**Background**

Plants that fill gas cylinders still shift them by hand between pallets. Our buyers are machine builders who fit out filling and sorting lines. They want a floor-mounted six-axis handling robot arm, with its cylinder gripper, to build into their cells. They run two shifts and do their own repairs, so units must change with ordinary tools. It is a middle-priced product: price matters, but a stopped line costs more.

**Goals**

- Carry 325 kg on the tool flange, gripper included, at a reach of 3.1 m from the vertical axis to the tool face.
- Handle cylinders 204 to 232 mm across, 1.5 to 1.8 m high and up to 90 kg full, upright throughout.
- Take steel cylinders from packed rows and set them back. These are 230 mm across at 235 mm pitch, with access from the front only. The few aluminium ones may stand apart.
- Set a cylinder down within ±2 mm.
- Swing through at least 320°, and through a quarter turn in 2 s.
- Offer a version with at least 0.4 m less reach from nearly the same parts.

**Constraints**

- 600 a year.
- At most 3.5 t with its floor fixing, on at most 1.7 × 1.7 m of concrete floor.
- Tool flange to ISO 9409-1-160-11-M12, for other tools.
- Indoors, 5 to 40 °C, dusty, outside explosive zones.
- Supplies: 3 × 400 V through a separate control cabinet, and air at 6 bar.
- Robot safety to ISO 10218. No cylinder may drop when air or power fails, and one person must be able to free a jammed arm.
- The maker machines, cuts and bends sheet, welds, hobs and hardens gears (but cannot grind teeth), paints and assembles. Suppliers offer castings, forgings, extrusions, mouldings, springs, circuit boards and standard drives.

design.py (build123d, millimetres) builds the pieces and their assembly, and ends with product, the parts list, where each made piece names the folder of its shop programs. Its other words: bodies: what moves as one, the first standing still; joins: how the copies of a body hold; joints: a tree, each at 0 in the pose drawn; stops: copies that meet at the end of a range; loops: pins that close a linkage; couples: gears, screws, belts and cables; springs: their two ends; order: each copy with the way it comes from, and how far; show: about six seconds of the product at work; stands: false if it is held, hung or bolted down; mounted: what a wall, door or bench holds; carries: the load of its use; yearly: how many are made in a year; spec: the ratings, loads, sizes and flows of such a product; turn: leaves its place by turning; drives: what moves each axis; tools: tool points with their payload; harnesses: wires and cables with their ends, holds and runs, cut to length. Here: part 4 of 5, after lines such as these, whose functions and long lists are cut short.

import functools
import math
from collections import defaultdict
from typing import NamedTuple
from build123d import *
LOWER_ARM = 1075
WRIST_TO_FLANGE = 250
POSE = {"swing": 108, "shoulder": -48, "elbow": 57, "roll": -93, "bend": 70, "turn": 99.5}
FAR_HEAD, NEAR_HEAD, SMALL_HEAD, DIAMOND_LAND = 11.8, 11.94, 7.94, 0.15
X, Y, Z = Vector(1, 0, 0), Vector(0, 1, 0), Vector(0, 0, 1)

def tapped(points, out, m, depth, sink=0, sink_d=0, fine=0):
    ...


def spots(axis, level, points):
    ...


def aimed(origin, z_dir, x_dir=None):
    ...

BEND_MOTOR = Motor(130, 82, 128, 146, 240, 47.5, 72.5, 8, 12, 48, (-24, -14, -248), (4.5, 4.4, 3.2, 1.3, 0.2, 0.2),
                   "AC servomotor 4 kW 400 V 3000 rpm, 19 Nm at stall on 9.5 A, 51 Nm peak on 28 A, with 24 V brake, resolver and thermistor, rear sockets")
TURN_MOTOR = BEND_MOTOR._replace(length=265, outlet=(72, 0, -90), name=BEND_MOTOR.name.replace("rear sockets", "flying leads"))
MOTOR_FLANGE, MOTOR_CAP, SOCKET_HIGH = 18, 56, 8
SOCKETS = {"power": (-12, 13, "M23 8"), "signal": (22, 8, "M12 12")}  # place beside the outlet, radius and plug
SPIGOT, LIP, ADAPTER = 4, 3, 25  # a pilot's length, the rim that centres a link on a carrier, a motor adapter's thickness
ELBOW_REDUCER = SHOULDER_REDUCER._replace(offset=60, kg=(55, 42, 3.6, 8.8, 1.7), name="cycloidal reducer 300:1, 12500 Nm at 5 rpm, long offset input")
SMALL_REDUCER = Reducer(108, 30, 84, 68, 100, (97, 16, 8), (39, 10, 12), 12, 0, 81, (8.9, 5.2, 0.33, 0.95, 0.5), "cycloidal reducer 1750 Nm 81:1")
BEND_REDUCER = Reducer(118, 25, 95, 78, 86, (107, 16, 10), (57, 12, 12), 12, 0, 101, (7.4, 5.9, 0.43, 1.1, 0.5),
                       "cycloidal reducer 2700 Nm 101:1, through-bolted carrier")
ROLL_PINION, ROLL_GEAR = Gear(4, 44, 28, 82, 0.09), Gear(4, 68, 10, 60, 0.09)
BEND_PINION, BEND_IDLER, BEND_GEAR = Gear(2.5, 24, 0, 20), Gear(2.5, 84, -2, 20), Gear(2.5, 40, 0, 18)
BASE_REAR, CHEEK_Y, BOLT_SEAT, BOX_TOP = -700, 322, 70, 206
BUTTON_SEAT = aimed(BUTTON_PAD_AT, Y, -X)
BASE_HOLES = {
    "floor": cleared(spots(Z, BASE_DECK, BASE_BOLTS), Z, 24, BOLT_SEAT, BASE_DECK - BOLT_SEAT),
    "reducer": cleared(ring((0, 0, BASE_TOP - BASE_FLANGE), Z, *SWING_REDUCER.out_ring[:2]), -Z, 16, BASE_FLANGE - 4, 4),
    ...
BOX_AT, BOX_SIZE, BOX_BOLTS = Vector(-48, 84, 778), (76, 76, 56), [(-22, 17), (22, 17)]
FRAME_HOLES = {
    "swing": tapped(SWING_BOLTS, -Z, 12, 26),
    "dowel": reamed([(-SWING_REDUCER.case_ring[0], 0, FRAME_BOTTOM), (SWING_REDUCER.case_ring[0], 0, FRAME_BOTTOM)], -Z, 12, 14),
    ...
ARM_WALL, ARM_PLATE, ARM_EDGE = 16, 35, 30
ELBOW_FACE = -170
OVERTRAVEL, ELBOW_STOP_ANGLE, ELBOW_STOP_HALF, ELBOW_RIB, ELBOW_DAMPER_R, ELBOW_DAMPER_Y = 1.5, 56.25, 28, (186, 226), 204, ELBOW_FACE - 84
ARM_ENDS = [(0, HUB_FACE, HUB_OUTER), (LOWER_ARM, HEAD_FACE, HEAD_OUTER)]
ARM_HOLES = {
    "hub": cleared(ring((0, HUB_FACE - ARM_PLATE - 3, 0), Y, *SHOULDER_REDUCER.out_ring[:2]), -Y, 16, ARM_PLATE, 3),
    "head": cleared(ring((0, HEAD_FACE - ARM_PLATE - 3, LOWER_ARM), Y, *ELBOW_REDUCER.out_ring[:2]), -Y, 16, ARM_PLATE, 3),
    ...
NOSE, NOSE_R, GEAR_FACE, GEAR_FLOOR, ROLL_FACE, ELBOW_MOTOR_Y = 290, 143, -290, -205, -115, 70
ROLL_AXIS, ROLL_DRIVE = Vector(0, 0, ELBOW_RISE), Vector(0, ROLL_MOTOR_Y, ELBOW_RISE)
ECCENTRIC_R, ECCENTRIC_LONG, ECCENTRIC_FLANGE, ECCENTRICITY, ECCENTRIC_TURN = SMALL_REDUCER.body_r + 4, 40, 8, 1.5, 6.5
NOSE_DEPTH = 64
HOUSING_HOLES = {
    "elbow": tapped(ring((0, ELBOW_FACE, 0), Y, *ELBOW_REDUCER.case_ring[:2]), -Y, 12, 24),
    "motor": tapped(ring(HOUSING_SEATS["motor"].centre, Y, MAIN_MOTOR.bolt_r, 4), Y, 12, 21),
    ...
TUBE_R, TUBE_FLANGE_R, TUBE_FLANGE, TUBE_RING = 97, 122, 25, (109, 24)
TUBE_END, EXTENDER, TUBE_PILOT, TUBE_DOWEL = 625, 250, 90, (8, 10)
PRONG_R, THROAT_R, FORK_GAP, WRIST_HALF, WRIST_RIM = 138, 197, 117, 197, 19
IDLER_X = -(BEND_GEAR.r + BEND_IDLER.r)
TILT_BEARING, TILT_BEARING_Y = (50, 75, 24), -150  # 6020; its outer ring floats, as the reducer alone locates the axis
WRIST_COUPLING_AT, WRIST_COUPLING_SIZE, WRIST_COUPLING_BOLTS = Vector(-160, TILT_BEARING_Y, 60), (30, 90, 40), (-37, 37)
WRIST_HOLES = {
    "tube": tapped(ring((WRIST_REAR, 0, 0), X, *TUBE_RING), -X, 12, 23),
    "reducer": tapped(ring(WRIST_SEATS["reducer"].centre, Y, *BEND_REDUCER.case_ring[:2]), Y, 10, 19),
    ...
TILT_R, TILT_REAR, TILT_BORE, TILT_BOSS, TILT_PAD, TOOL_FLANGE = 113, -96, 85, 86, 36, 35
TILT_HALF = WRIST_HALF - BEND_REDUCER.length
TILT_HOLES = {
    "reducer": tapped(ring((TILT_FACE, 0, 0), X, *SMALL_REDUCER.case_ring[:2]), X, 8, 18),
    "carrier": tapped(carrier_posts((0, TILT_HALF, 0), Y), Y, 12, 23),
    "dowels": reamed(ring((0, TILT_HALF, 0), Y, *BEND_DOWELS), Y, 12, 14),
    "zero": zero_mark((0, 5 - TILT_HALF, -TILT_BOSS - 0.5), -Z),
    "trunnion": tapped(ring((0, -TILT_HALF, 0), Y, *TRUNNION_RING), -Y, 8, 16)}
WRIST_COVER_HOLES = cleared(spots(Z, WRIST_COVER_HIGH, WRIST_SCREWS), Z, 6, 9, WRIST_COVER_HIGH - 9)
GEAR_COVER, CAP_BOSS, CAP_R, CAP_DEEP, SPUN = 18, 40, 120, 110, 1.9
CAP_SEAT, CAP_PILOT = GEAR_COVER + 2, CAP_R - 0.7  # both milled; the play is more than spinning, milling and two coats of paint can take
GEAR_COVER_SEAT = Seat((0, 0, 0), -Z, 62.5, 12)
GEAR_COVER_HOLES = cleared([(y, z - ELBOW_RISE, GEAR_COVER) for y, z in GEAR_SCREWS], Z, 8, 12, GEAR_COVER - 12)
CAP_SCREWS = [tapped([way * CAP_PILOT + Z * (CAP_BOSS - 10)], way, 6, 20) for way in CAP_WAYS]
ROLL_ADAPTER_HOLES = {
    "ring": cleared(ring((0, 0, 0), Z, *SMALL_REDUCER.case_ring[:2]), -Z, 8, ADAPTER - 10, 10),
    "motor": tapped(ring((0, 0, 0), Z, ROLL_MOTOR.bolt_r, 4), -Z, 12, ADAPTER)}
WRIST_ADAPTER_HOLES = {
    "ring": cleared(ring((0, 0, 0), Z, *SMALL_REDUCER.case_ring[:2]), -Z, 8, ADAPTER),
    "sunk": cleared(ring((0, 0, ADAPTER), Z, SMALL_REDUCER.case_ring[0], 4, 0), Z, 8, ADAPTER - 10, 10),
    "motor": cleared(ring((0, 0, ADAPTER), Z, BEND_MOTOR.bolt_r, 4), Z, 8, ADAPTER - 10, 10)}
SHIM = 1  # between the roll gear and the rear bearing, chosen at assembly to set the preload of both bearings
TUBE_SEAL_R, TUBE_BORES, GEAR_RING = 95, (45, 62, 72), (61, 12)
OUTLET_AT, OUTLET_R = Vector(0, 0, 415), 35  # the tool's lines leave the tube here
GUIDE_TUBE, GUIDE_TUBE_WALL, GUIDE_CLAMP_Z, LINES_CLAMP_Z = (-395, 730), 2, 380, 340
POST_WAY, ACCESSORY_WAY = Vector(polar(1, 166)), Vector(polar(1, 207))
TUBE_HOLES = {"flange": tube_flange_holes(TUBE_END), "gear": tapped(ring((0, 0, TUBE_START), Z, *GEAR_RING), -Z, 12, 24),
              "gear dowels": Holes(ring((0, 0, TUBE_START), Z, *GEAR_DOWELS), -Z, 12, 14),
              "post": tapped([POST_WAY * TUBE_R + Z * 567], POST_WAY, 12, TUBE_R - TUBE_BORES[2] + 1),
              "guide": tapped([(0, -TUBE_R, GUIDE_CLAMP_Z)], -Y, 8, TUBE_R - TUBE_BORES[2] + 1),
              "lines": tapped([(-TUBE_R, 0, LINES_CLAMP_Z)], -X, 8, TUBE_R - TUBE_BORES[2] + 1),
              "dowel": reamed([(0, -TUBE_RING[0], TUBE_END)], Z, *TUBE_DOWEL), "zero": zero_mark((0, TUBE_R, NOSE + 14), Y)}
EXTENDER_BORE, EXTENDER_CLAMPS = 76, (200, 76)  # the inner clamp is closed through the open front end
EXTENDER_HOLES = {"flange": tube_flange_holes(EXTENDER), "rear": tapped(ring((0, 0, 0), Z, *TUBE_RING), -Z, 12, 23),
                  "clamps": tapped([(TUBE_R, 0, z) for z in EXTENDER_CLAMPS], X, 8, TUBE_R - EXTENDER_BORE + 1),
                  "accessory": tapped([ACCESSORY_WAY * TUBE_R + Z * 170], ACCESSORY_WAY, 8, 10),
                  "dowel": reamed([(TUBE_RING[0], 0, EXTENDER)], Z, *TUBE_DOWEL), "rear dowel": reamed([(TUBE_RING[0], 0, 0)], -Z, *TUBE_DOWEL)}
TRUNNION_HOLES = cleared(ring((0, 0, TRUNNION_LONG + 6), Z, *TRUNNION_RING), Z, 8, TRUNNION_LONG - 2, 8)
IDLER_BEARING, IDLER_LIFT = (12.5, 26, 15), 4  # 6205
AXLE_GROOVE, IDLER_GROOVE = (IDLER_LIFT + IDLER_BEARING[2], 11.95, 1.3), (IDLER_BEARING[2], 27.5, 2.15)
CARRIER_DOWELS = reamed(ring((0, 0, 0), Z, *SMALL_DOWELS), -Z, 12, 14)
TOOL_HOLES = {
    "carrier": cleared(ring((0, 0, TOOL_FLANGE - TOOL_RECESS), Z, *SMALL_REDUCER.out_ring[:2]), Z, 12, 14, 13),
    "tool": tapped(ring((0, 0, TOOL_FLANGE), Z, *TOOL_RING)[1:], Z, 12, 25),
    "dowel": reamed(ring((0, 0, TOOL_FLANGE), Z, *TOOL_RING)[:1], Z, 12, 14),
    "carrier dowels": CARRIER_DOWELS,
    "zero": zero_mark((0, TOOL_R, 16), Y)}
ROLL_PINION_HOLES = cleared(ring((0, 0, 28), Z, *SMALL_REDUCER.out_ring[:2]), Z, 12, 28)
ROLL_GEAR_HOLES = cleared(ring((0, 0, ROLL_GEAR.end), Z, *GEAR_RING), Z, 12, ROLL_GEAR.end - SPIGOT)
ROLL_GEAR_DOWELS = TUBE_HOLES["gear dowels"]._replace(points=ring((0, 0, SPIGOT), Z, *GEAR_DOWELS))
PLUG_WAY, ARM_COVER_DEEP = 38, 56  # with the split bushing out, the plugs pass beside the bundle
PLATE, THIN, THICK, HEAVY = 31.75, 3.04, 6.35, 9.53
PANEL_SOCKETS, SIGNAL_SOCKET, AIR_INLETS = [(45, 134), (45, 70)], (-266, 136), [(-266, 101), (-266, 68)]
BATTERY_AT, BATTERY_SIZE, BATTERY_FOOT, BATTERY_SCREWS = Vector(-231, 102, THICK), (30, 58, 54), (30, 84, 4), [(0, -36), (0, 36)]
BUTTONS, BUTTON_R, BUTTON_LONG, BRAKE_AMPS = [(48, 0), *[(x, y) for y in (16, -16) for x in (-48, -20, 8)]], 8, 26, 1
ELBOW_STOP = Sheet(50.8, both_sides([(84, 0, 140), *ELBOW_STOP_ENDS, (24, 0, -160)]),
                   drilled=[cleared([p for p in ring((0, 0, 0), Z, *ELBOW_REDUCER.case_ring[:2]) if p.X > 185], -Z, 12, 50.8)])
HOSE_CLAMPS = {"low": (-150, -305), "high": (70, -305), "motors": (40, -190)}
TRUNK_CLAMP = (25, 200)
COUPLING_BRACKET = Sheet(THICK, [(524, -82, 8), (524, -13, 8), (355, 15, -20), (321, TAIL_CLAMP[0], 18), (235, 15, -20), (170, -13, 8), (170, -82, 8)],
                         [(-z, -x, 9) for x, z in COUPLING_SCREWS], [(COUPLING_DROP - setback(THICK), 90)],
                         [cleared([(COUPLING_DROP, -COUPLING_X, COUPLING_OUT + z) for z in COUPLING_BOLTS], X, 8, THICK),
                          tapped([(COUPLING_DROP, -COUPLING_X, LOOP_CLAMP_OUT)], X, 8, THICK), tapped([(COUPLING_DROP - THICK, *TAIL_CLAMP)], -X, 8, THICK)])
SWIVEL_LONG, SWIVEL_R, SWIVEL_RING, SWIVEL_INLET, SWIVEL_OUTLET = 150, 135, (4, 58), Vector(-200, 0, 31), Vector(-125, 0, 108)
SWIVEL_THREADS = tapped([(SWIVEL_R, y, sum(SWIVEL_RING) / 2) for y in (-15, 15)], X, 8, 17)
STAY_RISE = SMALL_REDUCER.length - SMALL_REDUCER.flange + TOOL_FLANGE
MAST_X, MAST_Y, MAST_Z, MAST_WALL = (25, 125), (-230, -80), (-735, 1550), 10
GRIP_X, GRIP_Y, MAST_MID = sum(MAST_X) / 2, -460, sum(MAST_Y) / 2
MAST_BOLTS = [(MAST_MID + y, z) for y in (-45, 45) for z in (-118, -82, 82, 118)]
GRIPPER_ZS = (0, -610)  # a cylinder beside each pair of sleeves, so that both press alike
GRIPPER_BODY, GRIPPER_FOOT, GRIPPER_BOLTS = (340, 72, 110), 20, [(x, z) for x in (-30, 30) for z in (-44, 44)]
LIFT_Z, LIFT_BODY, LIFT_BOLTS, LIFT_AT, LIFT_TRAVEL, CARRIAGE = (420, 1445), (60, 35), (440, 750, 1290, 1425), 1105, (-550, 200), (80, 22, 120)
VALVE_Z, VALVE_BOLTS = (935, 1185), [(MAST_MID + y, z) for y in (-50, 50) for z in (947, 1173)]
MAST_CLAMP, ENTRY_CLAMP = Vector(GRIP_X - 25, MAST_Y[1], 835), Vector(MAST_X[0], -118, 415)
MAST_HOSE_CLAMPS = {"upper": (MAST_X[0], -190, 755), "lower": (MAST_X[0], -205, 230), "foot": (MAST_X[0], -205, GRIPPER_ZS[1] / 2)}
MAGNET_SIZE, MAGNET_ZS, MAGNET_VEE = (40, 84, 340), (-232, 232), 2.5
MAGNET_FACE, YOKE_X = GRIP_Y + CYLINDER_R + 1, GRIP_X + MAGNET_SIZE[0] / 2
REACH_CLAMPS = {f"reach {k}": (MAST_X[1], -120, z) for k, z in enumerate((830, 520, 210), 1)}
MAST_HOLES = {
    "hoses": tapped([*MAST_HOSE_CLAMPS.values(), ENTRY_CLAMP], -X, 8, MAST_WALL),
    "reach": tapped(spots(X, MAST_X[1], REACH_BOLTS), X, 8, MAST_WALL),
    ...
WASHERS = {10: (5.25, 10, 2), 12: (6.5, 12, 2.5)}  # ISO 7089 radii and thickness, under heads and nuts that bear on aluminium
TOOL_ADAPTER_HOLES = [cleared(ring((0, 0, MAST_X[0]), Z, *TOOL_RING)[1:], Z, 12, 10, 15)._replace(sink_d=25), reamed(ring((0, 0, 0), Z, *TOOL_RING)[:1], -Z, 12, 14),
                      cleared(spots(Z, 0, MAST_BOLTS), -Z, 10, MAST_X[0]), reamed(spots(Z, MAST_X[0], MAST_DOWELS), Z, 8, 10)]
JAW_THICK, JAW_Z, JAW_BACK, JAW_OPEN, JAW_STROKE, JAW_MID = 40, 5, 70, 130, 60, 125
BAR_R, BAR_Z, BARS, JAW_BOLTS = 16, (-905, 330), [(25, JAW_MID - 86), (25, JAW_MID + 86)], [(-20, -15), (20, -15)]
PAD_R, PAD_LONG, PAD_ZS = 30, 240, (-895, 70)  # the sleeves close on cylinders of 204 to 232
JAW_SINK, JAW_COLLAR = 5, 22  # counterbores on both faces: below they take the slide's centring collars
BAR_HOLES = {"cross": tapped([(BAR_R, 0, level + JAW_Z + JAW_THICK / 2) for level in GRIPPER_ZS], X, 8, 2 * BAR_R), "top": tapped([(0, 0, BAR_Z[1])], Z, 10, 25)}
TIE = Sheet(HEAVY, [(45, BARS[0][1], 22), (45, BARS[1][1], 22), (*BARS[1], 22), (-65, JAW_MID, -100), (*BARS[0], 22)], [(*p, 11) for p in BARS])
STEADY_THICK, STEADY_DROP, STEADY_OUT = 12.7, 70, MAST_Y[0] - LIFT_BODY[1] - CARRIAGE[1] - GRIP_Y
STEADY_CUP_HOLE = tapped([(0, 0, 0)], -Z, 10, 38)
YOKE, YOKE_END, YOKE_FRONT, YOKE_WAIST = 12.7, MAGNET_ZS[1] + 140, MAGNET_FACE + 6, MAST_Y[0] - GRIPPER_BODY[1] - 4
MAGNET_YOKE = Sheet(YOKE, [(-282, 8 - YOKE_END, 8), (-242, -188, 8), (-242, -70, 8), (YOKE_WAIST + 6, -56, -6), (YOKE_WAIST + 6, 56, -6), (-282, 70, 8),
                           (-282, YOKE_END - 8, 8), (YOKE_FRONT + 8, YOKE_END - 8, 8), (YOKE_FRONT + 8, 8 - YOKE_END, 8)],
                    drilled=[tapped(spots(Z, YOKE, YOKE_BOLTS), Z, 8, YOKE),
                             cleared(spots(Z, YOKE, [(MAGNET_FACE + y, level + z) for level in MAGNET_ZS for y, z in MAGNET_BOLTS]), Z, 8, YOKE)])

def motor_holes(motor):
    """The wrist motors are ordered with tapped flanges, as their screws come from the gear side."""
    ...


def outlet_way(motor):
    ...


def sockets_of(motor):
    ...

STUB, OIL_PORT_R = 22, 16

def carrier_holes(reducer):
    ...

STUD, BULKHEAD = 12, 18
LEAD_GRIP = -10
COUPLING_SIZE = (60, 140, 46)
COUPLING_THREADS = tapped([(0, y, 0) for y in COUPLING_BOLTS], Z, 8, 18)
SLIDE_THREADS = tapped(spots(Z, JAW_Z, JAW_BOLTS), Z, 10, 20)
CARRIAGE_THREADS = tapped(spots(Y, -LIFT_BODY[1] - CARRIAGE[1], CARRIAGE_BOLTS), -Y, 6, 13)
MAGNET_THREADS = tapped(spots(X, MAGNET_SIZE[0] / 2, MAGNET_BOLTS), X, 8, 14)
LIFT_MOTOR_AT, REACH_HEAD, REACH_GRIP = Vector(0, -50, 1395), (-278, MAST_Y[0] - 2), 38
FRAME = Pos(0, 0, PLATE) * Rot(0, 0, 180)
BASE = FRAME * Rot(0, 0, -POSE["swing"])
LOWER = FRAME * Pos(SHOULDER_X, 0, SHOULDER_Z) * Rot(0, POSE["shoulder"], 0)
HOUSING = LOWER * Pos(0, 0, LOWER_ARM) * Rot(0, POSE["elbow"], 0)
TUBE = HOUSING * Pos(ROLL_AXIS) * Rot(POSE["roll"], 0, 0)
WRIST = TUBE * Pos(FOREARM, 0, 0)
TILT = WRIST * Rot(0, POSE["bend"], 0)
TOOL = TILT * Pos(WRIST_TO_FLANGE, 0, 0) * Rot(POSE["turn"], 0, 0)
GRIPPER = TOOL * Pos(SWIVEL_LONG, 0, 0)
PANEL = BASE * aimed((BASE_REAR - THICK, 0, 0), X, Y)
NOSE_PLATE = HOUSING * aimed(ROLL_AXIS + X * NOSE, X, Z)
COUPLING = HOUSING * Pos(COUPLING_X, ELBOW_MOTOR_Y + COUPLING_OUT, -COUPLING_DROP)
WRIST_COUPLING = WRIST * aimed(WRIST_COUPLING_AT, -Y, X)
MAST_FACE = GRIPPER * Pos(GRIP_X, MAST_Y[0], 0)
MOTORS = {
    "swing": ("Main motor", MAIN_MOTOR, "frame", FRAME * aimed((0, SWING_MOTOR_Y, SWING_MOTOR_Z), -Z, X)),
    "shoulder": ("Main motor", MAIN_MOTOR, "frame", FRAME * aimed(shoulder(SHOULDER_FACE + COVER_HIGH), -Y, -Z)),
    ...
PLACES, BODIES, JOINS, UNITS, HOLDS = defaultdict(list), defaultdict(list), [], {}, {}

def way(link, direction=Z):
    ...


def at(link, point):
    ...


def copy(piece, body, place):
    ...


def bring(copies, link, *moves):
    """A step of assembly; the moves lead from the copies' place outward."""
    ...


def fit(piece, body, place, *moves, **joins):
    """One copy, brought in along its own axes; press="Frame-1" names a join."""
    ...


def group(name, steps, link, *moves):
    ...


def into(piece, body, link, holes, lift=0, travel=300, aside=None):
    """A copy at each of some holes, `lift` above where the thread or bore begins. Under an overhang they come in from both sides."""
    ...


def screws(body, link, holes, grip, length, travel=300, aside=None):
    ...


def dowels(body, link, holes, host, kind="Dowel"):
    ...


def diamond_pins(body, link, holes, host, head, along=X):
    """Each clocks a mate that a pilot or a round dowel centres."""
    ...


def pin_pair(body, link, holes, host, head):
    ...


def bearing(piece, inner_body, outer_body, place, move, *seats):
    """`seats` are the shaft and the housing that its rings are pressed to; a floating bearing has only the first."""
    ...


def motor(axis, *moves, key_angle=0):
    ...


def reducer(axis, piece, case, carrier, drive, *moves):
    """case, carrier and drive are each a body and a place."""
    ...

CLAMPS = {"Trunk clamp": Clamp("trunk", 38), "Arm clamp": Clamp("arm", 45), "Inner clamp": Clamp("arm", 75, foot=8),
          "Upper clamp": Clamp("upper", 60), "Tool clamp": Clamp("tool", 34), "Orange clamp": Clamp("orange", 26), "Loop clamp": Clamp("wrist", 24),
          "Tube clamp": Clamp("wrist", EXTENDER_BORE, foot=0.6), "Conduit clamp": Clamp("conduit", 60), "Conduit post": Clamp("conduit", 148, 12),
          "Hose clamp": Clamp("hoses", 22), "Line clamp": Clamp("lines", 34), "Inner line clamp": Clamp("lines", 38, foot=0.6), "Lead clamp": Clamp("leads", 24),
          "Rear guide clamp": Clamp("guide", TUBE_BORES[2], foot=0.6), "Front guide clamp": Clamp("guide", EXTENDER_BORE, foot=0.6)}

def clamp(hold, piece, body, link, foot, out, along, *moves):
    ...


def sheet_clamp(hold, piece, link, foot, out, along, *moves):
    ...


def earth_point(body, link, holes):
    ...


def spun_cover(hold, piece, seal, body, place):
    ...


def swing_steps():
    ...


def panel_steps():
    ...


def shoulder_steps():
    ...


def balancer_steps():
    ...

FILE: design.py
def housing_steps():
    along = TUBE * aimed((0, 0, 0), X, Y)
    adapter = MOTORS["roll"][3]
    case = adapter * Pos(0, 0, ADAPTER)
    carrier = case * Rot(0, 0, (POSE["roll"] * ROLL_GEAR.teeth + 180) / ROLL_PINION.teeth)
    pinion, gear = carrier * Pos(0, 0, SMALL_REDUCER.length), TUBE * aimed((GEAR_FLOOR - SHIM, 0, 0), -X, Y)
    cover = HOUSING * aimed(ROLL_AXIS + X * GEAR_FACE, -X, Y)
    elbow = HOUSING * aimed((0, ELBOW_FACE, 0), -Y, X)
    elbow_carrier = LOWER * aimed((0, ELBOW_FACE, LOWER_ARM), -Y, X)
    stop, bolts = elbow * Rot(0, 0, 90 - ELBOW_STOP_ANGLE) * Pos(0, 0, ELBOW_REDUCER.flange), HOUSING_HOLES["elbow"]
    stop_bolts = [p for p in bolts.points if any((at(HOUSING, p) - at(stop, q - Z * ELBOW_REDUCER.flange)).length < 1 for q in ELBOW_STOP.drilled[0].points)]
    bracket = HOUSING * aimed((0, ELBOW_MOTOR_Y, 0), Y, -Z)
    tube = [*fit("Arm tube", "forearm", along),
            *diamond_pins("forearm", along, TUBE_HOLES["dowel"], "Arm tube-1", SMALL_HEAD, Y),
            *clamp("lines", "Inner line clamp", "forearm", along, (-TUBE_BORES[2], 0, LINES_CLAMP_Z), X, Z, Z * 20, X * 400),
            *clamp("rear guide", "Rear guide clamp", "forearm", along, (0, -TUBE_BORES[2], GUIDE_CLAMP_Z), Y, Z, Z * 20, X * 400),
            *fit("Tube seal", "housing", along * aimed((0, 0, NOSE - 2), -Z), Z * 600, press="Arm housing-1"),
            *bearing("Front bearing", "forearm", "housing", along * Pos(0, 0, NOSE - NOSE_DEPTH), Z * -600, "Arm tube-1", "Arm housing-1")]
    lid = [*fit("Gear cover", "housing", cover), *fit("Sleeve seal", "housing", cover * aimed((0, 0, GEAR_COVER_SEAT.depth), -Z), Z * 60, press="Gear cover-1")]
    couplings = [*fit("Coupling bracket", "housing", bracket), *fit("Coupling block", "housing", COUPLING, Z * -100),
                 *screws("housing", COUPLING, COUPLING_THREADS, THICK, 20),
                 *sheet_clamp("loop", "Loop clamp", bracket, COUPLING_BRACKET.drilled[1].points[0], X, Y),
                 *sheet_clamp("tail", "Line clamp", bracket, COUPLING_BRACKET.drilled[2].points[0], -X, Vector(0, 2, -1))]
    steps = [*fit("Arm housing", "housing", HOUSING),
             *into("Taper plug", "housing", HOUSING, HOUSING_HOLES["elbow oil"]),
             *into("Taper plug", "housing", HOUSING, HOUSING_HOLES["roll oil"]),
             *into("Taper plug", "housing", HOUSING, HOUSING_HOLES["drain"]),
             *group("tube", tube, along, Z * 700),
             *bearing("Rear bearing", "forearm", "housing", along * Pos(0, 0, GEAR_FLOOR), Z * -300, "Arm tube-1", "Arm housing-1"),
             *fit("Shim ring", "forearm", along * Pos(0, 0, GEAR_FLOOR - SHIM), Z * -200),
             *group("roll gear", [*fit("Roll gear", "forearm", gear), *dowels("forearm", gear, ROLL_GEAR_DOWELS, "Roll gear-1", "Spring pin")], gear, Z * 200),
             *screws("forearm", along, TUBE_HOLES["gear"], ROLL_GEAR_HOLES.depth, 75),
             *fit("Roll eccentric", "housing", case * Pos(-ECCENTRICITY, 0, SMALL_REDUCER.flange), Z * -50, Y * -400),
             *reducer("roll", "Small reducer", ("housing", case), ("roll pinion", carrier), ("roll rotor", case), Z * -80, Y * -400),
             *fit("Roll adapter", "housing", adapter, Z * -20, Y * -400),
             *fit("Small shaft seal", "housing", adapter * Pos(0, 0, SPIGOT + 1), Z * -400, press="Roll adapter-1"),
             *screws("housing", HOUSING, HOUSING_HOLES["roll"], ECCENTRIC_FLANGE + SMALL_REDUCER.flange + ROLL_ADAPTER_HOLES["ring"].depth, 70, 81, Y * 400),
             *group("roll pinion", [*fit("Roll pinion", "roll pinion", pinion), *dowels("roll pinion", pinion, CARRIER_DOWELS, "Roll pinion-1", "Spring pin")], pinion, Z * 200),
             *screws("roll pinion", carrier, carrier_holes(SMALL_REDUCER), ROLL_PINION_HOLES.depth, 45),
             *group("gear lid", lid, cover, Z * 100),
             *screws("housing", HOUSING, HOUSING_HOLES["cover"], GEAR_COVER_HOLES.depth, 25),
             *spun_cover("cap", "Rear cap", "Cap bushing", "housing", cover * aimed((0, 0, CAP_SEAT + CAP_DEEP), -Z, X)),
             *[step for holes in CAP_SCREWS for step in screws("housing", cover, holes, CAP_R - CAP_PILOT + SPUN, 16, 60)],
             *diamond_pins("housing", HOUSING, HOUSING_HOLES["dowel"], "Arm housing-1", FAR_HEAD),
             *reducer("elbow", "Elbow reducer", ("housing", elbow), ("lower arm", elbow_carrier), ("elbow rotor", elbow * Pos(0, -ELBOW_REDUCER.offset, 0)), Z * 400),
             *screws("housing", HOUSING, bolts._replace(points=[p for p in bolts.points if p not in stop_bolts]), ELBOW_REDUCER.flange, 70),
             *fit("Elbow stop", "housing", stop, Z * 200),
             *screws("housing", HOUSING, bolts._replace(points=stop_bolts), ELBOW_REDUCER.flange + ELBOW_STOP.t, 120),
             *fit("Main shaft seal", "housing", MOTORS["elbow"][3] * Pos(0, 0, SPIGOT + 1), Z * -400, press="Arm housing-1"),
             *motor("elbow", Z * -400),
             *screws("housing", HOUSING, HOUSING_HOLES["motor"], MOTOR_FLANGE, 35, 400),
             *motor("roll", Z * -55, Y * -400),
             *screws("housing", adapter, ROLL_ADAPTER_HOLES["motor"], MOTOR_FLANGE, 35, 400),
             *group("couplings", couplings, HOUSING, Z * -200),
             *screws("housing", HOUSING, HOUSING_HOLES["coupling"], THICK, 20, 400),
             *fit("Hose bracket", "housing", NOSE_PLATE, Y * -400),
             *fit("Trunk bracket", "housing", NOSE_PLATE, Y * 400),
             *screws("housing", HOUSING, HOUSING_HOLES["nose"], THICK, 20, 150),
             *sheet_clamp("low", "Tool clamp", NOSE_PLATE, HOSE_CLAMPS["low"], -Z, -X, Z * 20, Y * 200),
             *sheet_clamp("high", "Tool clamp", NOSE_PLATE, HOSE_CLAMPS["high"], -Z, -X, Z * 20, X * -300),
             *sheet_clamp("motors", "Upper clamp", NOSE_PLATE, HOSE_CLAMPS["motors"], -Z, -X, Z * 20, X * -300),
             *sheet_clamp("far", "Arm clamp", NOSE_PLATE, (*TRUNK_CLAMP, THICK), Z, Vector(1, -1, 0)),
             *earth_point("housing", HOUSING, HOUSING_HOLES["earth"]),
             *fit("Tube grommet", "forearm", along * aimed(OUTLET_AT, -X), Z * 100, press="Arm tube-1")]
    return [*group("upper arm", steps, HOUSING, Y * 300),
            *screws("lower arm", elbow_carrier, carrier_holes(ELBOW_REDUCER), ARM_PLATE, 60, 400)]


def arm_cover_steps():
    """The covers hang on the harness until the clamp inside the lower arm has been closed through the hub."""
    return [*[step for hold, (z, _, y) in zip(("hub", "head"), ARM_ENDS)
              for step in spun_cover(hold, "Arm cover", "Arm bushing", "lower arm", LOWER * aimed((0, y - ARM_COVER_DEEP, z), Y, X))],
            *screws("lower arm", LOWER, ARM_HOLES["covers"], SPUN, 16)]


def adapted_motor(axis, count):
    """A wrist motor with its adapter and seal."""
    _, size, body, place = MOTORS[axis]
    return [*fit("Wrist adapter", body, place),
            *fit("Small shaft seal", body, place * Pos(0, 0, SPIGOT + 1), Z * -60, press=f"Wrist adapter-{count}"),
            *motor(axis, Z * -120),
            *screws(body, place, motor_holes(size), WRIST_ADAPTER_HOLES["motor"].depth, 30)]


def wrist_cover(holes):
    return [*fit("Wrist cover", "forearm", WRIST * aimed(holes.out * WRIST_HALF, holes.out, X), Z * 100), *screws("forearm", WRIST, holes, WRIST_COVER_HOLES.depth, 20)]


def guide_tube_steps():
    place = PLACES["Arm tube"][0]
    steps = fit("Guide tube", "forearm", place, clamp="Rear guide clamp-1")
    for z, out in zip(GUIDE_TUBE, (-Z, Z)):
        steps += fit("Guide mouth", "forearm", place * aimed(Z * z, out), Z * 40, press="Guide tube-1")
    return group("guide", steps, place, Z * 1400)


def wrist_steps():
    steps, spare = [], EXTENDER_HOLES["clamps"]
    for k in (0, 1):
        place = TUBE * aimed((TUBE_END + k * EXTENDER, 0, 0), X, -Z)
        hold, piece = (("front guide", "Front guide clamp"), ("tube", "Tube clamp"))[k]
        inside = clamp(hold, piece, "forearm", place, (EXTENDER_BORE, 0, EXTENDER_CLAMPS[1 - k]), -X, Z, Z * 20, X * 300)
        inside += [] if k else into("Blanking screw", "forearm", place, spare._replace(points=spare.points[:1]))
        inside += diamond_pins("forearm", place, EXTENDER_HOLES["dowel"], f"Extender-{k + 1}", SMALL_HEAD)
        steps += [*group(f"extender {k + 1}", fit("Extender", "forearm", place) + inside, place, Z * 200),
                  *screws("forearm", place, EXTENDER_HOLES["rear"], TUBE_FLANGE, 45, 60, X * 150)]
        steps += [] if k else guide_tube_steps()
    turn = MOTORS["turn"][3] * Pos(0, 0, ADAPTER)
    turn_carrier = TOOL * aimed((-TOOL_FLANGE - SMALL_REDUCER.length, 0, 0), X, Y)
    flange = turn_carrier * Pos(0, 0, SMALL_REDUCER.length)
    swivel, tool_face, bolts = TILT * aimed((WRIST_TO_FLANGE, 0, 0), X, Y), flange * Pos(0, 0, TOOL_FLANGE), TILT_HOLES["reducer"]
    case, carrier = (link * aimed((0, WRIST_HALF, 0), -Y, X) for link in (WRIST, TILT))
    idler = WRIST * aimed((IDLER_X, WRIST_HALF, 0), Y, X)
    wheel = idler * Pos(0, 0, IDLER_LIFT) * Rot(0, 0, 180 / BEND_IDLER.teeth)
    trunnion = [*fit("Trunnion", "tilt", TILT * aimed((0, -TILT_HALF, 0), -Y, X)),
                *bearing("Tilt bearing", "tilt", "forearm", WRIST * aimed((0, TILT_BEARING_Y, 0), Y), Z * 80, "Trunnion-1")]
    wrist = [*fit("Wrist housing", "forearm", WRIST),
             *[step for side in (1, -1) for step in into("Wrist damper", "forearm", WRIST, WRIST_HOLES[f"damper {side}"])],
             *fit("Tilt housing", "tilt", TILT, X * 400),
             *dowels("tilt", TILT, TILT_HOLES["dowels"], "Tilt housing-1", "Spring pin"),
             *reducer("bend", "Bend reducer", ("forearm", case), ("tilt", carrier), ("bend gear", case), Z * -200),
             *screws("forearm", WRIST, WRIST_HOLES["reducer"], BEND_REDUCER.flange - 11, 30),
             *screws("tilt", TILT, TILT_HOLES["carrier"], 0.82 * BEND_REDUCER.length, 90),
             *group("trunnion", trunnion, WRIST, Y * -150),
             *screws("tilt", TILT, TILT_HOLES["trunnion"], TRUNNION_HOLES.depth, 50),
             *fit("Lead grommet", "tilt", PLACES["Trunnion"][0], Z * 150, press="Trunnion-1"),
             *group("turn drive", adapted_motor("turn", 1), TILT, X * 400),
             *reducer("turn", "Small reducer", ("tilt", turn), ("tool", turn_carrier), ("turn rotor", turn), Z * 200),
             *fit("Swivel stay", "tilt", swivel * Pos(0, 0, -STAY_RISE), X * 150),
             *screws("tilt", TILT, bolts._replace(points=[p + X * THIN * (p.Y > 90) for p in bolts.points]), ADAPTER + SMALL_REDUCER.flange, 70),
             *group("flange", [*fit("Tool flange", "tool", flange), *dowels("tool", flange, CARRIER_DOWELS, "Tool flange-1", "Spring pin")], flange, Z * 100),
             *screws("tool", turn_carrier, carrier_holes(SMALL_REDUCER), TOOL_HOLES["carrier"].depth, 30),
             *diamond_pins("tool", flange, TOOL_HOLES["dowel"], "Tool flange-1", NEAR_HEAD),
             *group("bend drive", adapted_motor("bend", 2), WRIST, Y * 400),
             *screws("forearm", WRIST, WRIST_HOLES["adapter"], WRIST_ADAPTER_HOLES["sunk"].depth, 30),
             *fit("Bend pinion", "bend rotor", MOTORS["bend"][3] * Pos(0, 0, BEND_MOTOR.shaft - BEND_PINION.end), Z * 80, press="Bend motor rotor-1"),
             *fit("Bend gear", "bend gear", case * Pos(0, 0, -STUB), Z * -80, press="Bend reducer input-1"),
             *fit("Idler axle", "forearm", idler, Z * 80),
             *screws("forearm", WRIST, WRIST_HOLES["idler"], WRIST_HOLES["idler"].sink + 9, 40),
             *group("idler", [*fit("Bend idler", "bend idler", wheel),
                              *bearing("Idler bearing", "forearm", "bend idler", wheel, Z * 60, "Idler axle-1", "Bend idler-1"),
                              *fit("Bore circlip", "bend idler", wheel * Pos(0, 0, IDLER_GROOVE[0]), Z * 40, snap="Bend idler-1")], idler, Z * 80),
             *fit("Shaft circlip", "forearm", idler * Pos(0, 0, AXLE_GROOVE[0]), Z * 40, snap="Idler axle-1"),
             *wrist_cover(WRIST_HOLES["gear cover"]),
             *into("Taper plug", "forearm", WRIST, WRIST_HOLES["oil"]),
             *clamp("leads", "Lead clamp", "forearm", WRIST, WRIST_HOLES["leads"].points[0], -Y, -X),
             *fit("Wrist coupling", "forearm", WRIST_COUPLING, Z * 100),
             *screws("forearm", WRIST, WRIST_HOLES["coupling"], 18, 30)]
    return [*steps, *group("wrist", wrist, WRIST, X * 200), *screws("forearm", WRIST, WRIST_HOLES["tube"], TUBE_FLANGE, 45, 60, Y * 200),
            *clamp("conduit", "Conduit post", "forearm", TUBE * aimed((0, 0, 0), X, Y), TUBE_HOLES["post"].points[0], POST_WAY, Z * 2 + Z.cross(POST_WAY)),
            *fit("Conduit cuff", "forearm", PLACES["Conduit post"][0] * aimed(Z * CLAMPS["Conduit post"].high, -X), Z * 60, clamp="Conduit post-1"),
            *clamp("extender", "Conduit clamp", "forearm", PLACES["Extender"][1], EXTENDER_HOLES["clamps"].points[1], X, Z * 3 + Y),
            *clamp("prong", "Line clamp", "forearm", WRIST, WRIST_HOLES["clamp"].points[0], -Z, X * 4 + Y),
            bring([copy("Swivel hub", "tool", tool_face), copy("Swivel ring", "tilt", swivel)], swivel, Z * 100),
            *screws("tilt", swivel, SWIVEL_THREADS, THIN, 16, 100),
            *diamond_pins("tool", flange * Pos(0, 0, SWIVEL_LONG), TOOL_HOLES["dowel"], "Swivel hub-1", NEAR_HEAD)]


JAWS = {"near jaw": -1, "far jaw": 1}


def gripper_steps():
    slides = {body: [GRIPPER * Pos(GRIP_X + side * JAW_OPEN, GRIP_Y + JAW_MID, z) * Rot(0, 0, 180) for z in GRIPPER_ZS] for body, side in JAWS.items()}
    carriage = MAST_FACE * Pos(0, 0, LIFT_AT)
    cup = GRIPPER * aimed((GRIP_X, GRIP_Y, LIFT_AT - STEADY_DROP), -Z)
    adapter, thin = GRIPPER * aimed((0, 0, 0), X, Y), WASHERS[10][2]
    heads, nuts = (tapped(spots(X, x, MAST_BOLTS), out, 10, 0) for x, out in ((0, -X), (MAST_X[0] + MAST_WALL, X)))
    steps = [*fit("Tool adapter", "tool", adapter),
             *pin_pair("tool", adapter, TOOL_ADAPTER_HOLES[3], "Tool adapter-1", SMALL_HEAD),
             *into("Washer M12", "tool", adapter, TOOL_ADAPTER_HOLES[0], travel=40),
             *fit("Mast", "tool", GRIPPER, X * 100),
             *into("Washer M10", "tool", GRIPPER, heads),
             *screws("tool", GRIPPER, heads, thin, 50),
             *into("Washer M10", "tool", GRIPPER, nuts),
             *into("Mast nut", "tool", GRIPPER, nuts, thin),
             *[bring([copy("Gripper body", "tool", MAST_FACE * Pos(0, 0, z)), *[copy("Gripper slide", body, slides[body][k]) for body in JAWS]], GRIPPER, Y * -200)
               for k, z in enumerate(GRIPPER_ZS)],
             *screws("tool", GRIPPER, MAST_HOLES["gripper"], GRIPPER_FOOT, 30),
             bring([copy("Lift rail", "tool", MAST_FACE), copy("Lift drive", "tool", GRIPPER), copy("Lift carriage", "steady", carriage)], GRIPPER, Y * -500),
             *screws("tool", GRIPPER, MAST_HOLES["lift"], 8, 16),
             *fit("Steady arm", "steady", carriage * aimed((0, -LIFT_BODY[1] - CARRIAGE[1], 0), -Y, -Z), Z * 200),
             *screws("steady", carriage, CARRIAGE_THREADS, STEADY_THICK, 25),
             *fit("Steady cup", "steady", cup, Z * 100),
             *screws("steady", cup, STEADY_CUP_HOLE, STEADY_THICK, 35),
             *fit("Valve terminal", "tool", GRIPPER, X * -300),
             *screws("tool", GRIPPER, MAST_HOLES["valves"], 20, 30),
             *fit("Parking plate", "tool", GRIPPER * aimed((MAST_X[0] - THICK, 0, 0), X, Y), Z * -100),
             *screws("tool", GRIPPER, MAST_HOLES["parking"], THICK, 16),
             *fit("Head channel", "tool", GRIPPER * aimed((MAST_X[0] - THIN, 0, 0), X, Z), X * 200),
             *screws("tool", GRIPPER, MAST_HOLES["head near"], THIN, 12),
             *screws("tool", GRIPPER, MAST_HOLES["head far"], THIN + 0.2, 12),
             *clamp("entry", "Conduit clamp", "tool", GRIPPER, ENTRY_CLAMP, -X, Vector(0, 3, 4)),
             *clamp("mast", "Conduit clamp", "tool", GRIPPER, MAST_CLAMP, Y, Z),
             *[step for hold, foot in MAST_HOSE_CLAMPS.items() for step in clamp(hold, "Hose clamp", "tool", GRIPPER, foot, -X, -Z)]]
    for body, side in JAWS.items():
        flip = Rot(0, 90 + 90 * side, 0)
        for slide in slides[body]:
            steps += [*fit("Jaw", body, slide * Pos(0, 0, JAW_Z + JAW_THICK / 2) * flip, Z * -10 * side, Y * 200),
                      *into("Washer M10", body, slide, SLIDE_THREADS, JAW_THICK - JAW_SINK), *screws(body, slide, SLIDE_THREADS, JAW_THICK - JAW_SINK + thin, 50)]
        slide = slides[body][0]
        bars = [slide * Pos(-side * x, y, 0) * Rot(0, 0, 90 + 90 * side) for x, y in BARS]
        for bar in bars:
            steps += fit("Grip bar", body, bar, Z * -1100)
            name = steps[-1]["put"][0]
            steps += screws(body, bar, BAR_HOLES["cross"], JAW_BACK - BARS[0][0] - BAR_R, 50)
            steps += [step for z in PAD_ZS for step in fit("Grip sleeve", body, bar * Pos(0, 0, z), Z * math.copysign(300, z), glue=name)]
        steps += fit("Bar tie", body, slide * Pos(0, 0, BAR_Z[1] + TIE.t / 2) * flip * Pos(0, 0, -TIE.t / 2), Y * 300)
        steps += [step for bar in bars for step in screws(body, bar, BAR_HOLES["top"], TIE.t, 30, 100)]
    return [*group("gripper", steps, GRIPPER, X * 400),
            *screws("tool", PLACES["Tool flange"][0], TOOL_HOLES["tool"], SWIVEL_LONG + TOOL_ADAPTER_HOLES[0].depth + WASHERS[12][2], 180)]


def reach_steps():
    yoke, magnets = GRIPPER * aimed((YOKE_X, 0, 0), X, Y), [GRIPPER * Pos(GRIP_X, MAGNET_FACE, z) for z in MAGNET_ZS]
    head = fit("Magnet yoke", "reach", yoke)
    head += [step for place in magnets for step in (*fit("Magnet", "reach", place, X * -100), *screws("reach", place, MAGNET_THREADS, YOKE, 25))]
    return [bring([copy("Reach body", "tool", GRIPPER), copy("Reach beam", "reach", GRIPPER)], GRIPPER, X * 300),
            *screws("tool", GRIPPER, MAST_HOLES["reach"], 20, 30),
            *group("magnets", head, GRIPPER, Y * -400),
            *screws("reach", yoke, MAGNET_YOKE.drilled[0], REACH_GRIP, 50),
            *[step for hold, foot in REACH_CLAMPS.items() for step in clamp(hold, "Hose clamp", "tool", GRIPPER, foot, X, -Z)]]


BODIES["base"] = []
ORDER = [*swing_steps(), *shoulder_steps(), *balancer_steps(), *housing_steps(), *wrist_steps(), *arm_cover_steps(),
         *wrist_cover(WRIST_HOLES["cable cover"]), *panel_steps(), *gripper_steps(), *reach_steps(),
         *fit("Guard", "base", BASE * aimed((0, 0, BOX_TOP + THIN), -Z, -X), X * 400), *screws("base", BASE, BASE_HOLES["guard"], THIN, 20, 100)]

# ---------------------------------------------------------------- Wiring
# The controller stands in its own cabinet, and all rails come from there to the connector plate:
#   three inverters, 3 x 400 V, 25 A and 55 A for 3 s: power socket (40 A without end), loose cores to each main motor's M40 plug (70 A, 630 V)
#   three inverters, 3 x 400 V, 10 A and 28 A for 3 s: power socket (16 A without end), loose cores to each other motor's M23 plug (28 A, 630 V)
#   24 V 6 A for the brakes, direct (+24B) and through the motor contactors (RELEASE): power socket, brake board, a pair to each motor's power plug
#   24 V 2 Ah from a battery in the cabinet while the mains are off, to +24B for the brake buttons; a diode keeps it off RELEASE
#   24 V 0.5 A and RS-485: signal socket, measurement board, two screened cables to each motor's M12 plug, for resolver and thermistor
#   7.2 V for the turn counts while the cabinet is off: backup battery, measurement board
#   a seventh inverter, 3 x 230 V 3 A, with brake output and resolver input: tool socket, coupling box and block, swivel, lift drive
#   24 V 2 A and fieldbus: tool socket, valve terminal, which also reads the jaw and reach sensors; air at 6 bar: two hoses to the same
# Each motor's PE core earths its link; base, frame and arm housing have an earth wire of their own as well.
# The stop buttons are on the cabinet and its pendant; they open the motor contactors, which also drops all brakes.
# Power crosses the swing and roll axes in loose fine-stranded cores, which bear three times the twist of a jacketed cable, or more.
# Each circuit's cores lie in a served copper sleeve from plug to plug. Such a sleeve, like a cable's screen, is listed as a core of the net SCREEN.
# Motor and tool screens are clamped to the earthed frames of the two panel sockets, and pass through every coupling and the swivel to their units' cases.
MOTOR_AMPS = {"swing": 25, "shoulder": 25, "elbow": 25, "roll": 10, "bend": 9.5, "turn": 9.5}
MOTOR_WIRES, SCREEN_WIRE = {25: 10, 10: 2.5, 9.5: 1.5}, 1.5  # the cores' section by current, and a screen's
POWER_CORES, SIGNAL_CORES = ("brown", "black", "grey", "green-yellow"), ("white", "brown", "green", "yellow", "grey", "pink", "blue", "red")
BRAKE_CORES, BRAKE_WIRE = ("red", "blue"), 0.5
MOTOR_TAILS = {"swing": (165, 180), "shoulder": (110, 175), "elbow": (140, 150), "roll": (114, 135), "bend": (94, 115), "turn": (145, 175)}  # from the fork to each plug
HOSE_PITCH, SIGNAL_CABLE = 24, "screened twisted torsion robot cable"
# Lift motor, its brake and thermistor, and the valves' supply: nets, the section of their loose cores, and current.
TOOL_CIRCUITS = [(["U7", "V7", "W7", "PE"], 0.75, 3), (["BRAKE7", "BRAKE7 0V", "PTC7", "PTC7 0V"], 0.5, 0.5), (["+24S", "0S", "+24A", "0A"], 1, 2)]


def plug(on, by, link, mouth, out, row, **more):
    return {"on": on, "by": by, "at": at(link, mouth), "out": way(link, out), "row": way(link, row), **more}


def led(link, *points):
    return [at(link, p) for p in points]


def run(*via, cover=None):
    return {"via": list(via), **({"cover": cover} if cover else {})}


def cable(kind, start, end, nets, amps, screen="SCREEN"):
    """start and end are each a plug with its first pin, or with a list of pins. The screen takes the last."""
    cores = [(net, colour, amps * (net != "PE")) for net, colour in zip(nets, POWER_CORES if "PE" in nets else SIGNAL_CORES)]
    cores += [(screen, "screen", 0)] * ("screened" in kind)
    pins = [first if isinstance(first, list) else range(first, first + len(cores)) for _, first in (start, end)]
    return {"kind": kind, "from": start[0], "to": end[0], "cores": [[net, str(a), str(b), colour, load] for (net, colour, load), a, b in zip(cores, *pins)]}


def loose(cores, start, end):
    """Single cores (net, section, colour, current); start and end are each a plug with its first pin."""
    return [[net, *[f"{name}.{first + k}" for name, first in (start, end)], f"{size} mm2 PTFE flex {colour}", load] for k, (net, size, colour, load) in enumerate(cores)]


def hoses(start, end, d=8):
    return [{"kind": f"blue PU hose {d}", "d": d, "from": f"{start} {k}", "to": f"{end} {k}"} for k in (1, 2)]


def fittings(name, on, link, mouth, out, row):
    return {f"{name} {k + 1}": plug(on, "fitting", link, Vector(mouth) + row * HOSE_PITCH * k, out, row) for k in (0, 1)}


def motor_plugs(name, on, link, mouth, out, **more):
    return {f"{name} {kind}": plug(on, by, link, Y * y + mouth, out, Y, **more) for kind, (y, _, by) in sockets_of(MOTORS[name][1]).items()}


def fork(link, point, along):
    """A loose place at which cables part or a cover ends."""
    return {"at": at(link, point), "along": way(link, Vector(along).normalized())}


def motor_cores(n, amps):
    """A motor's phases with PE, its brake's pair, and the screen round them."""
    return [*zip([f"U{n}", f"V{n}", f"W{n}", "PE"], [MOTOR_WIRES[amps]] * 4, POWER_CORES, [amps] * 3 + [0]),
            *zip([f"BRAKE{n}", "GND"], [BRAKE_WIRE] * 2, BRAKE_CORES, [BRAKE_AMPS] * 2), ("SCREEN", SCREEN_WIRE, "silver", 0)]


def feedback_nets(n):
    """The thermistors lie in one loop through all six motors."""
    return [f"EXC{(n + 2) // 3}", "GND", f"SIN{n}", "VREF", f"COS{n}", "VREF", f"PTC{n - 1}", f"PTC{n}" if n < 6 else "GND"]


def feedback(n, start, end):
    """Sine and cosine have a cable of their own. Both screens end on the board's ground at the ninth pin, which is insulated in the motor."""
    return [cable(f"4x0.14 {SIGNAL_CABLE}", (start[0], [start[1] + pin - 1 for pin in pins]), (end, pins), [feedback_nets(n)[pin - 1] for pin in pins[:4]], 0.02, "GND")
            for pins in ([1, 2, 7, 8, 9], [3, 4, 5, 6, 9])]


def tool_power(start, supply, lift, valves):
    return [cable("orange 4x1.5 screened torsion robot cable", a, b, nets, amps) for (nets, _, amps), (a, b) in zip(TOOL_CIRCUITS, tool_pins(start, supply, lift, valves))]


def tool_cores(start, supply, lift, valves):
    """The same circuits in loose cores."""
    wires = []
    for (nets, size, amps), ends in zip(TOOL_CIRCUITS, tool_pins(start, supply, lift, valves)):
        cores = [(net, size, "green-yellow" if net == "PE" else "orange", amps * (net != "PE")) for net in nets]
        wires += loose([*cores, ("SCREEN", size, "silver", 0)], *ends)
    return wires


def tool_pins(start, supply, lift, valves):
    return [((start, 1), (lift, 1)), ((start, 6), (lift, 6)), (supply, valves)]


def tool_signals(start, lift, valves):
    return [cable(f"green 4x0.14 {SIGNAL_CABLE}", (start, 16), (lift, 1), ["SIN7+", "SIN7-", "COS7+", "COS7-"], 0.05),
            cable(f"green 2x0.14 {SIGNAL_CABLE}", (start, 21), (lift, 6), ["EXC7+", "EXC7-"], 0.05),
            cable(f"green 4x0.14 {SIGNAL_CABLE}", (start, 24), valves, ["TX+", "RX+", "TX-", "RX-"], 0.05)]


def block_plugs(side):
    """Lift motor, valve supply, signals and air each have their own coupling on either side of the block."""
    x, out = side * COUPLING_SIZE[0] / 2, X * side
    return {**{name: plug("Coupling block-1", by, COUPLING, (x, y, -23), out, Y) for name, by, y in (("power", "M23 12", 52), ("supply", "M17 5", 23), ("signal", "M17 17", -3))},
            **fittings("air", "Coupling block-1", COUPLING, (x, -50, -30), out, Y)}


def arm_harness():
    """It is laid before the wrist goes on, whose plugs are put together behind the guide tube, and then reached under the cable cover."""
    box, threaded = FRAME * Pos(BOX_AT), {"after": "@wrist", "fitted_in_place": True}
    ends = {name: plug(f"Panel socket-{k}", "heavy-duty 42", PANEL, (*spot, 12), Z, X, amps=40, keyed="coding pins")
            for k, (name, spot) in enumerate(zip(("tool", "power"), PANEL_SOCKETS), 1)}
    ends |= {f"air {k}": plug(f"Air inlet-{k}", "fitting", PANEL, (*spot, BULKHEAD), Z, X) for k, spot in enumerate(AIR_INLETS, 1)}
    for axis, (_, size, _, place) in MOTORS.items():
        if size is not TURN_MOTOR:
            ends |= motor_plugs(axis, UNITS[f"{axis} motor"]["case"], place, size.outlet, outlet_way(size), keyed="lead length",
                                **{"swing": {"exit": -Z}, "bend": threaded}.get(axis, {}))
    ends |= motor_plugs("turn", "Wrist coupling-1", WRIST_COUPLING, (-WRIST_COUPLING_SIZE[0] / 2, 0, 22), -X, keyed="lead length", **threaded)
    ends |= {f"resolvers {k}": {"board": "Measurement board-1", "ref": f"J{k + 2}", "keyed": "lead length"} for k in range(3)}
    ends |= {"brake supply": {"board": "Brake board-1", "ref": "J1"}, "brakes": {"board": "Brake board-1", "ref": "J2"},
             "base earth": plug("Earth screw-1", "ring M8", BASE, BASE_HOLES["earth"].points[0], Y, -Z),
             "frame earth": plug("Earth screw-2", "ring M8", FRAME, FRAME_HOLES["earth"].points[0], Y, Z),
             "housing earth": plug("Earth screw-3", "ring M8", HOUSING, HOUSING_HOLES["earth"].points[0], -Y, X),
             "box in": plug("Coupling box-1", "M23 12", box, (-14, -22, 0), -Z, X, keyed="pins"),
             "box supply in": plug("Coupling box-1", "M17 5", box, (20, -22, 0), -Z, X, keyed="pins"),
             "box out": plug("Coupling box-1", "M23 12", box, (-BOX_SIZE[0] / 2, 19, 22), -X, Y, keyed="sockets"),
             "box supply out": plug("Coupling box-1", "M17 5", box, (-BOX_SIZE[0] / 2, -8, 22), -X, Y, keyed="sockets"),
             **{f"block {name}": end for name, end in block_plugs(1).items()}}
    cables = [cable("4x1 cable", ("power", 25), ("brake supply", 1), ["+24B", "RELEASE", "GND", "GND"], 6 * BRAKE_AMPS),
              *tool_power("box out", ("box supply out", 1), "block power", ("block supply", 1)),
              *tool_signals("tool", "block signal", ("block signal", 9)), *hoses("air", "block air")]
    wires = [["PE", f"power.{pin}", f"{link} earth.1", "4 mm2 PTFE flex green-yellow"] for pin, link in enumerate(("base", "frame", "housing"), 29)]
    wires += tool_cores("tool", ("tool", 11), "box in", ("box supply in", 1))
    for k, (axis, amps) in enumerate(MOTOR_AMPS.items()):
        cores, end = motor_cores(k + 1, amps), f"{axis} power"
        wires += [*loose(cores[:4], ("power", 4 * k + 1), (end, 1)), *loose(cores[4:5], ("brakes", k + 1), (end, 5)),
                  *loose(cores[5:6], ("brakes", k + 7), (end, 6)), *loose(cores[6:], ("power", 32 + k), (end, 7))]
        cables += feedback(k + 1, (f"resolvers {k // 2}", 1 + 9 * (k % 2)), f"{axis} signal")
    forks = {"swing": fork(FRAME, (148, 175, 560), (0, 5, 6)), "shoulder": fork(FRAME, (360, 425, 505), (5, 3, 4)),
             "elbow": fork(HOUSING, (240, 290, 5), (0, 1, -1)), "roll": fork(HOUSING, (200, 215, -80), (-5, 1, 0)),
             "bend": fork(WRIST, (-328, -200, -18), X), "turn": fork(WRIST, (-360, -125, 34), (2, -3, 1))}
    runs = [run("power", 195, *led(BASE, (-580, 75, 76), (-605, 125, 86)), "brake supply"),
            *[run(end, length, "base", cover="ties") for end, length in (("power", 310), ("brakes", 400), ("tool", 325), ("air 1", 475), ("air 2", 470),
                                                                         ("resolvers 0", 390), ("resolvers 1", 370), ("resolvers 2", 355))],
            *[run(axis, length, f"{axis} {kind}", cover="white sleeve") for axis, lengths in MOTOR_TAILS.items() for kind, length in zip(SOCKETS, lengths)],
            run("base", 815, *led(BASE, (-150, 0, 40), (-30, 0, 75), (5, 0, 200)), *led(FRAME, (-15, 0, 340), (15, 5, 430)), "middle", cover="braid"),
            run("middle", 240, *led(FRAME, (158, 50, 485), (155, 130, 515)), "swing", cover="white sleeve"),
            run("middle", 560, *led(FRAME, (165, 55, 470), (170, 150, 478), (200, 270, 465), (300, 380, 470)), "shoulder", cover="white sleeve"),
            run("middle", 425, *led(FRAME, (140, 28, 485), (85, 28, 510), (0, 50, 560)), "box in", cover="braid"),
            run("middle", 425, *led(FRAME, (148, 28, 490), (85, 30, 525), (15, 50, 575)), "box supply in", cover="braid"),
            run("power", 200, "base earth"),
            run("middle", 90, "frame earth"),
            run("box out", 55, "rear"),
            run("box supply out", 72, "rear"),
            run("rear", 740, *led(FRAME, (-300, 130, 772), (-385, 165, 692), (-434, 160, 597), (-425, 90, 505), (-350, -10, 460)), "deck", cover="ties"),
            run("deck", 510, *led(FRAME, (-100, -70, 440), (30, -88, 439), (135, -90, 452)), "side", cover="ties"),
            run("middle", 235, *led(FRAME, (165, -20, 470)), "side", cover="braid"),
            run("side", 805, *led(FRAME, (200, -370, 480), (312, -540, 625), (400, -430, 765)), "hub", cover="braid"),
            run("hub", 485, *led(LOWER, (-5, -235, 40), (-20, -190, 150)), "inner", cover="braid"),
            run("inner", 845, *led(LOWER, (-25, -280, 600), (-10, -375, 820), (0, -400, 960), (0, -445, 1045)), "head", cover="braid"),
            run("head", 940, *led(HOUSING, (40, -655, 10), (190, -700, 60), (340, -590, 110), (365, -400, 115)), "far", cover="braid"),
            run("far", 565, *led(HOUSING, (325, -130, 270), (260, -50, 335), (230, 60, 330), (230, 165, 275)), "motors", cover="white sleeve"),
            run("motors", 235, *led(HOUSING, (235, 230, 80)), "elbow", cover="white sleeve"),
            run("motors", 335, *led(HOUSING, (255, 190, 70), (258, 198, -40)), "roll", cover="white sleeve"),
            run("motors", 690, *led(HOUSING, (275, 200, 30), (280, 290, -140), (170, 370, -228)), "loop", cover="sleeve"),
            run("loop", 1060, *led(HOUSING, (-281, 320, -209), (-448, 190, -135), (-525, 110, -25), (-525, 15, 110)), "cap", cover="sleeve"),
            run("cap", 1495, "tube", cover="braid"),
            run("tube", 290, *led(WRIST, (-420, -18, -12), (-384, -65, -18), (-372, -165, -18)), "bend", cover="braid"),
            run("tube", 200, *led(WRIST, (-420, -18, 14), (-382, -65, 24)), "turn", cover="braid"),
            run("far", 190, "housing earth"),
            run("far", 655, *led(HOUSING, (330, -130, 280), (310, -30, 350), (280, 130, 372), (260, 265, 330)), "high", cover="ties"),
            run("high", 224, "low", cover="ties"),
            run("low", 330, *led(HOUSING, (268, 310, -90), (235, 320, -185)), "block power"),
            run("low", 325, *led(HOUSING, (254, 305, -90), (215, 300, -185)), "block supply"),
            run("low", 315, *led(HOUSING, (240, 295, -90), (195, 278, -185)), "block signal"),
            *[run("low", length, *led(HOUSING, (325, y + 50, -139), (295, y + 25, -235), (190, y, -268)), f"block air {k}")
              for k, y, length in ((1, 230, 530), (2, 254, 525))]]
    holds = {name: HOLDS[name] for name in ("base", "middle", "rear", "deck", "side", "hub", "inner", "head", "far", "motors", "loop", "cap", "tube", "high", "low")}
    holds |= {name: HOLDS[name] | {"after": f"@{name} cover"} for name in ("hub", "head")}
    return {"name": "Arm", "after": "@extender 2", "ends": ends, "holds": holds | forks, "runs": runs, "cables": cables, "wires": wires}


def turn_leads():
    """The turn motor's own leads are loose cores, the fine ones twisted in pairs. Gripped on either side of the bend axis, they twist in the trunnion
    and curl under the cable cover."""
    ends = {"motor": plug(UNITS["turn motor"]["case"], "lead", MOTORS["turn"][3], TURN_MOTOR.outlet, X, Y, pitch=0.8),
            **motor_plugs("turn", "Wrist coupling-1", WRIST_COUPLING, (WRIST_COUPLING_SIZE[0] / 2, 0, 22), X)}
    grommet = PLACES["Lead grommet"][0]
    holds = {"grommet": {"by": "Lead grommet-1", "at": at(grommet, Z * LEAD_GRIP), "along": way(grommet)}, "leads": HOLDS["leads"]}
    runs = [run("motor", 30, "grommet"),
            run("grommet", 330, *led(WRIST, (0, -160, -5), (25, -200, -25), (75, -200, -10), (88, -182, 55)), "leads", cover="braid"),
            run("leads", 115, "turn power"), run("leads", 130, "turn signal")]
    signals = [*[(net, 0.14, colour, 0.02) for net, colour in zip(feedback_nets(6), SIGNAL_CORES)], ("GND", 0.25, "silver", 0)]
    return {"name": "Turn leads", "after": "Wrist coupling-1", "ends": ends, "holds": holds, "runs": runs,
            "wires": loose(motor_cores(6, MOTOR_AMPS["turn"]), ("motor", 1), ("turn power", 1)) + loose(signals, ("motor", 8), ("turn signal", 1))}


def button_leads():
    """Each button pulls the gate of one transistor down, with 1.2 mA."""
    ends = {f"button {n}": plug(f"Brake button-{n}", "lead", place, Z * -BUTTON_LONG, -Z, X, pitch=5) for n, place in enumerate(PLACES["Brake button"], 1)}
    runs = [*[run(end, length, "fork") for end, length in zip(ends, (85, *(90, 75, 70) * 2))], run("fork", 150, "board", cover="sleeve")]
    return {"name": "Buttons", "after": "@panel", "ends": ends | {"board": {"board": "Brake board-1", "ref": "J3"}}, "runs": runs,
            "holds": {"fork": fork(BASE * BUTTON_SEAT, Z * -85, -Z)},
            "wires": [[net, f"{end}.{pin}", f"board.{n + len(ends) * (pin - 1)}", f"AWG24 {colour}", 0.002]
                      for n, end in enumerate(ends, 1) for pin, (net, colour) in enumerate(((f"KEY{n - 1}", "white"), ("GND", "black")), 1)]}


def battery_lead():
    return {"name": "Battery", "after": "Measurement board-1",
            "ends": {"pack": plug("Backup battery-1", "lead", PANEL, BATTERY_AT + Z * BATTERY_SIZE[2], Z, Y), "board": {"board": "Measurement board-1", "ref": "J5"}},
            "runs": [run("pack", 100, "board", cover="twisted")],
            "wires": [[net, f"pack.{pin}", f"board.{pin}", f"AWG24 {colour}", 0.01] for pin, (net, colour) in enumerate((("CELL", "red"), ("GND", "black")), 1)]}


def link_harness():
    return {"name": "Link", "after": "Measurement board-1",
            "ends": {"socket": plug("Signal socket-1", "M17 4", PANEL, (*SIGNAL_SOCKET, BULKHEAD), Z, X), "board": {"board": "Measurement board-1", "ref": "J1"}},
            "runs": [run("socket", 140, "board")],
            "cables": [cable("4x0.25 twisted cable", ("socket", 1), ("board", 1), ["+24V", "A", "GND", "B"], 0.5)]}


def swivel_hoses(end, d):
    """From a modular plug on the swivel, which holds contacts and two air couplings."""
    return [hose | {"from": "swivel"} for hose in hoses("swivel", end, d)]


def tool_harness():
    """As the forearm rolls it winds round the guide tube, in a braid that keeps it from chafing. It turns freely in the cap, so that 1.4 m share the twist;
    the 0.76 m along the axis would bear all of it, at 395 of 450 degrees a metre. It wraps round a prong as the wrist bends."""
    ends = {**block_plugs(-1),
            "swivel": plug("Swivel ring-1", "heavy-duty 28", PLACES["Swivel ring"][0], SWIVEL_INLET, -X, Y, amps=10, exit=way(TILT, -X), fitted_in_place=True)}
    runs = [*[run(end, length, *led(HOUSING, (-170, 262 + y / 2, -190)), "tail", cover="orange sleeve" if end in ("power", "supply") else None)
              for end, y, length in (("power", 52, 307), ("supply", 23, 303), ("signal", -3, 295), ("air 1", -50, 335), ("air 2", -26, 338))],
            # Lines led from the housing's nose straight into the conduit could not follow the wrist's whole travel
            run("tail", 1440, *led(HOUSING, (-420, 110, -115), (-505, 30, 0), (-510, -24, 110), (-425, -28, 165), (-250, -27, 174), (0, -18, 188)),
                *led(TUBE, (220, -32, -6)), "lines", cover="blue braid"),
            run("lines", 455, *led(TUBE, (405, -80, 0), (395, -145, 35), (385, -195, 100), (450, -224, 115)), "conduit", cover="blue braid"),
            run("conduit", 565, "extender", cover="conduit 56"),
            run("extender", 425, "prong", cover="braid"),
            run("prong", 860, *led(WRIST, (-170, -110, -190), (-110, 60, -220), (0, 40, -175), (10, -120, -160), (40, -220, -170)), "swivel", cover="braid")]
    return {"name": "Tool", "ends": ends, "holds": {name: HOLDS[name] for name in ("tail", "lines", "conduit", "extender", "prong")}, "runs": runs,
            "wires": tool_cores("swivel", ("swivel", 11), "power", ("supply", 1)), "cables": tool_signals("swivel", "signal", ("signal", 9)) + swivel_hoses("air", 8)}


def mast_harness():
    ends = {"swivel": plug("Swivel hub-1", "heavy-duty 28", PLACES["Swivel hub"][0], SWIVEL_OUTLET, -X, Z, amps=10, exit=way(GRIPPER, Z)),
            "lift": plug("Lift drive-1", "M23 12", GRIPPER, LIFT_MOTOR_AT + (-45, 0, -72), -Z, X),
            "resolver": plug("Lift drive-1", "M17 8", GRIPPER, LIFT_MOTOR_AT + (-88, 0, -72), -Z, X),
            "supply": plug("Valve terminal-1", "M17 5", GRIPPER, (-10, -25, 1145), Y, Z), "bus": plug("Valve terminal-1", "M12 5", GRIPPER, (-10, -25, 1110), Y, Z),
            **fittings("valves", "Valve terminal-1", GRIPPER, (-10, -25, 1045), Y, Z)}
    runs = [run("swivel", 420, "entry", cover="conduit 56"),
            run("entry", 455, "mast", cover="conduit 56"),
            run("mast", 475, *led(GRIPPER, (45, 0, 1035), (-10, -15, 1205)), "lift"),
            run("mast", 490, *led(GRIPPER, (-30, 0, 995), (-80, -25, 1175)), "resolver"),
            *[run("mast", length, *led(GRIPPER, (25, y, z)), end)
              for end, y, z, length in (("supply", 85, 1075, 385), ("bus", 60, 1055, 325), ("valves 1", 25, 985, 265), ("valves 2", 40, 1010, 305))]]
    return {"name": "Mast", "ends": ends, "holds": {name: HOLDS[name] for name in ("entry", "mast")}, "runs": runs,
            "cables": [*tool_power("swivel", ("swivel", 11), "lift", ("supply", 1)), *tool_signals("swivel", "resolver", ("bus", 1)), *swivel_hoses("valves", 12)]}


def gripper_harness():
    foot, top = VALVE_Z[0] + 24, GRIPPER_BODY[2] / 2
    ends = {**fittings("valve", "Valve terminal-1", GRIPPER, (-10, -200, foot), -Z, Y), "input": plug("Valve terminal-1", "M8 4", GRIPPER, (-10, -150, foot), -Z, Y),
            **fittings("jaws", "Gripper body-1", GRIPPER, (-20, -245, top), Z, X), "sensors": plug("Gripper body-1", "M8 4", GRIPPER, (-50, -245, top), Z, X)}
    runs = [*[run(end, length, "upper") for end, length in (("valve 1", 210), ("valve 2", 210), ("input", 190))], run("upper", 530, "lower", cover="ties"),
            *[run("lower", length, end) for end, length in (("jaws 1", 190), ("jaws 2", 190), ("sensors", 170))]]
    return {"name": "Gripper", "ends": ends, "holds": {name: HOLDS[name] for name in ("upper", "lower")}, "runs": runs,
            "cables": [*hoses("valve", "jaws"), cable("4x0.25 cable", ("input", 1), ("sensors", 1), ["+24S", "OPEN", "0S", "SHUT"], 0.1)]}
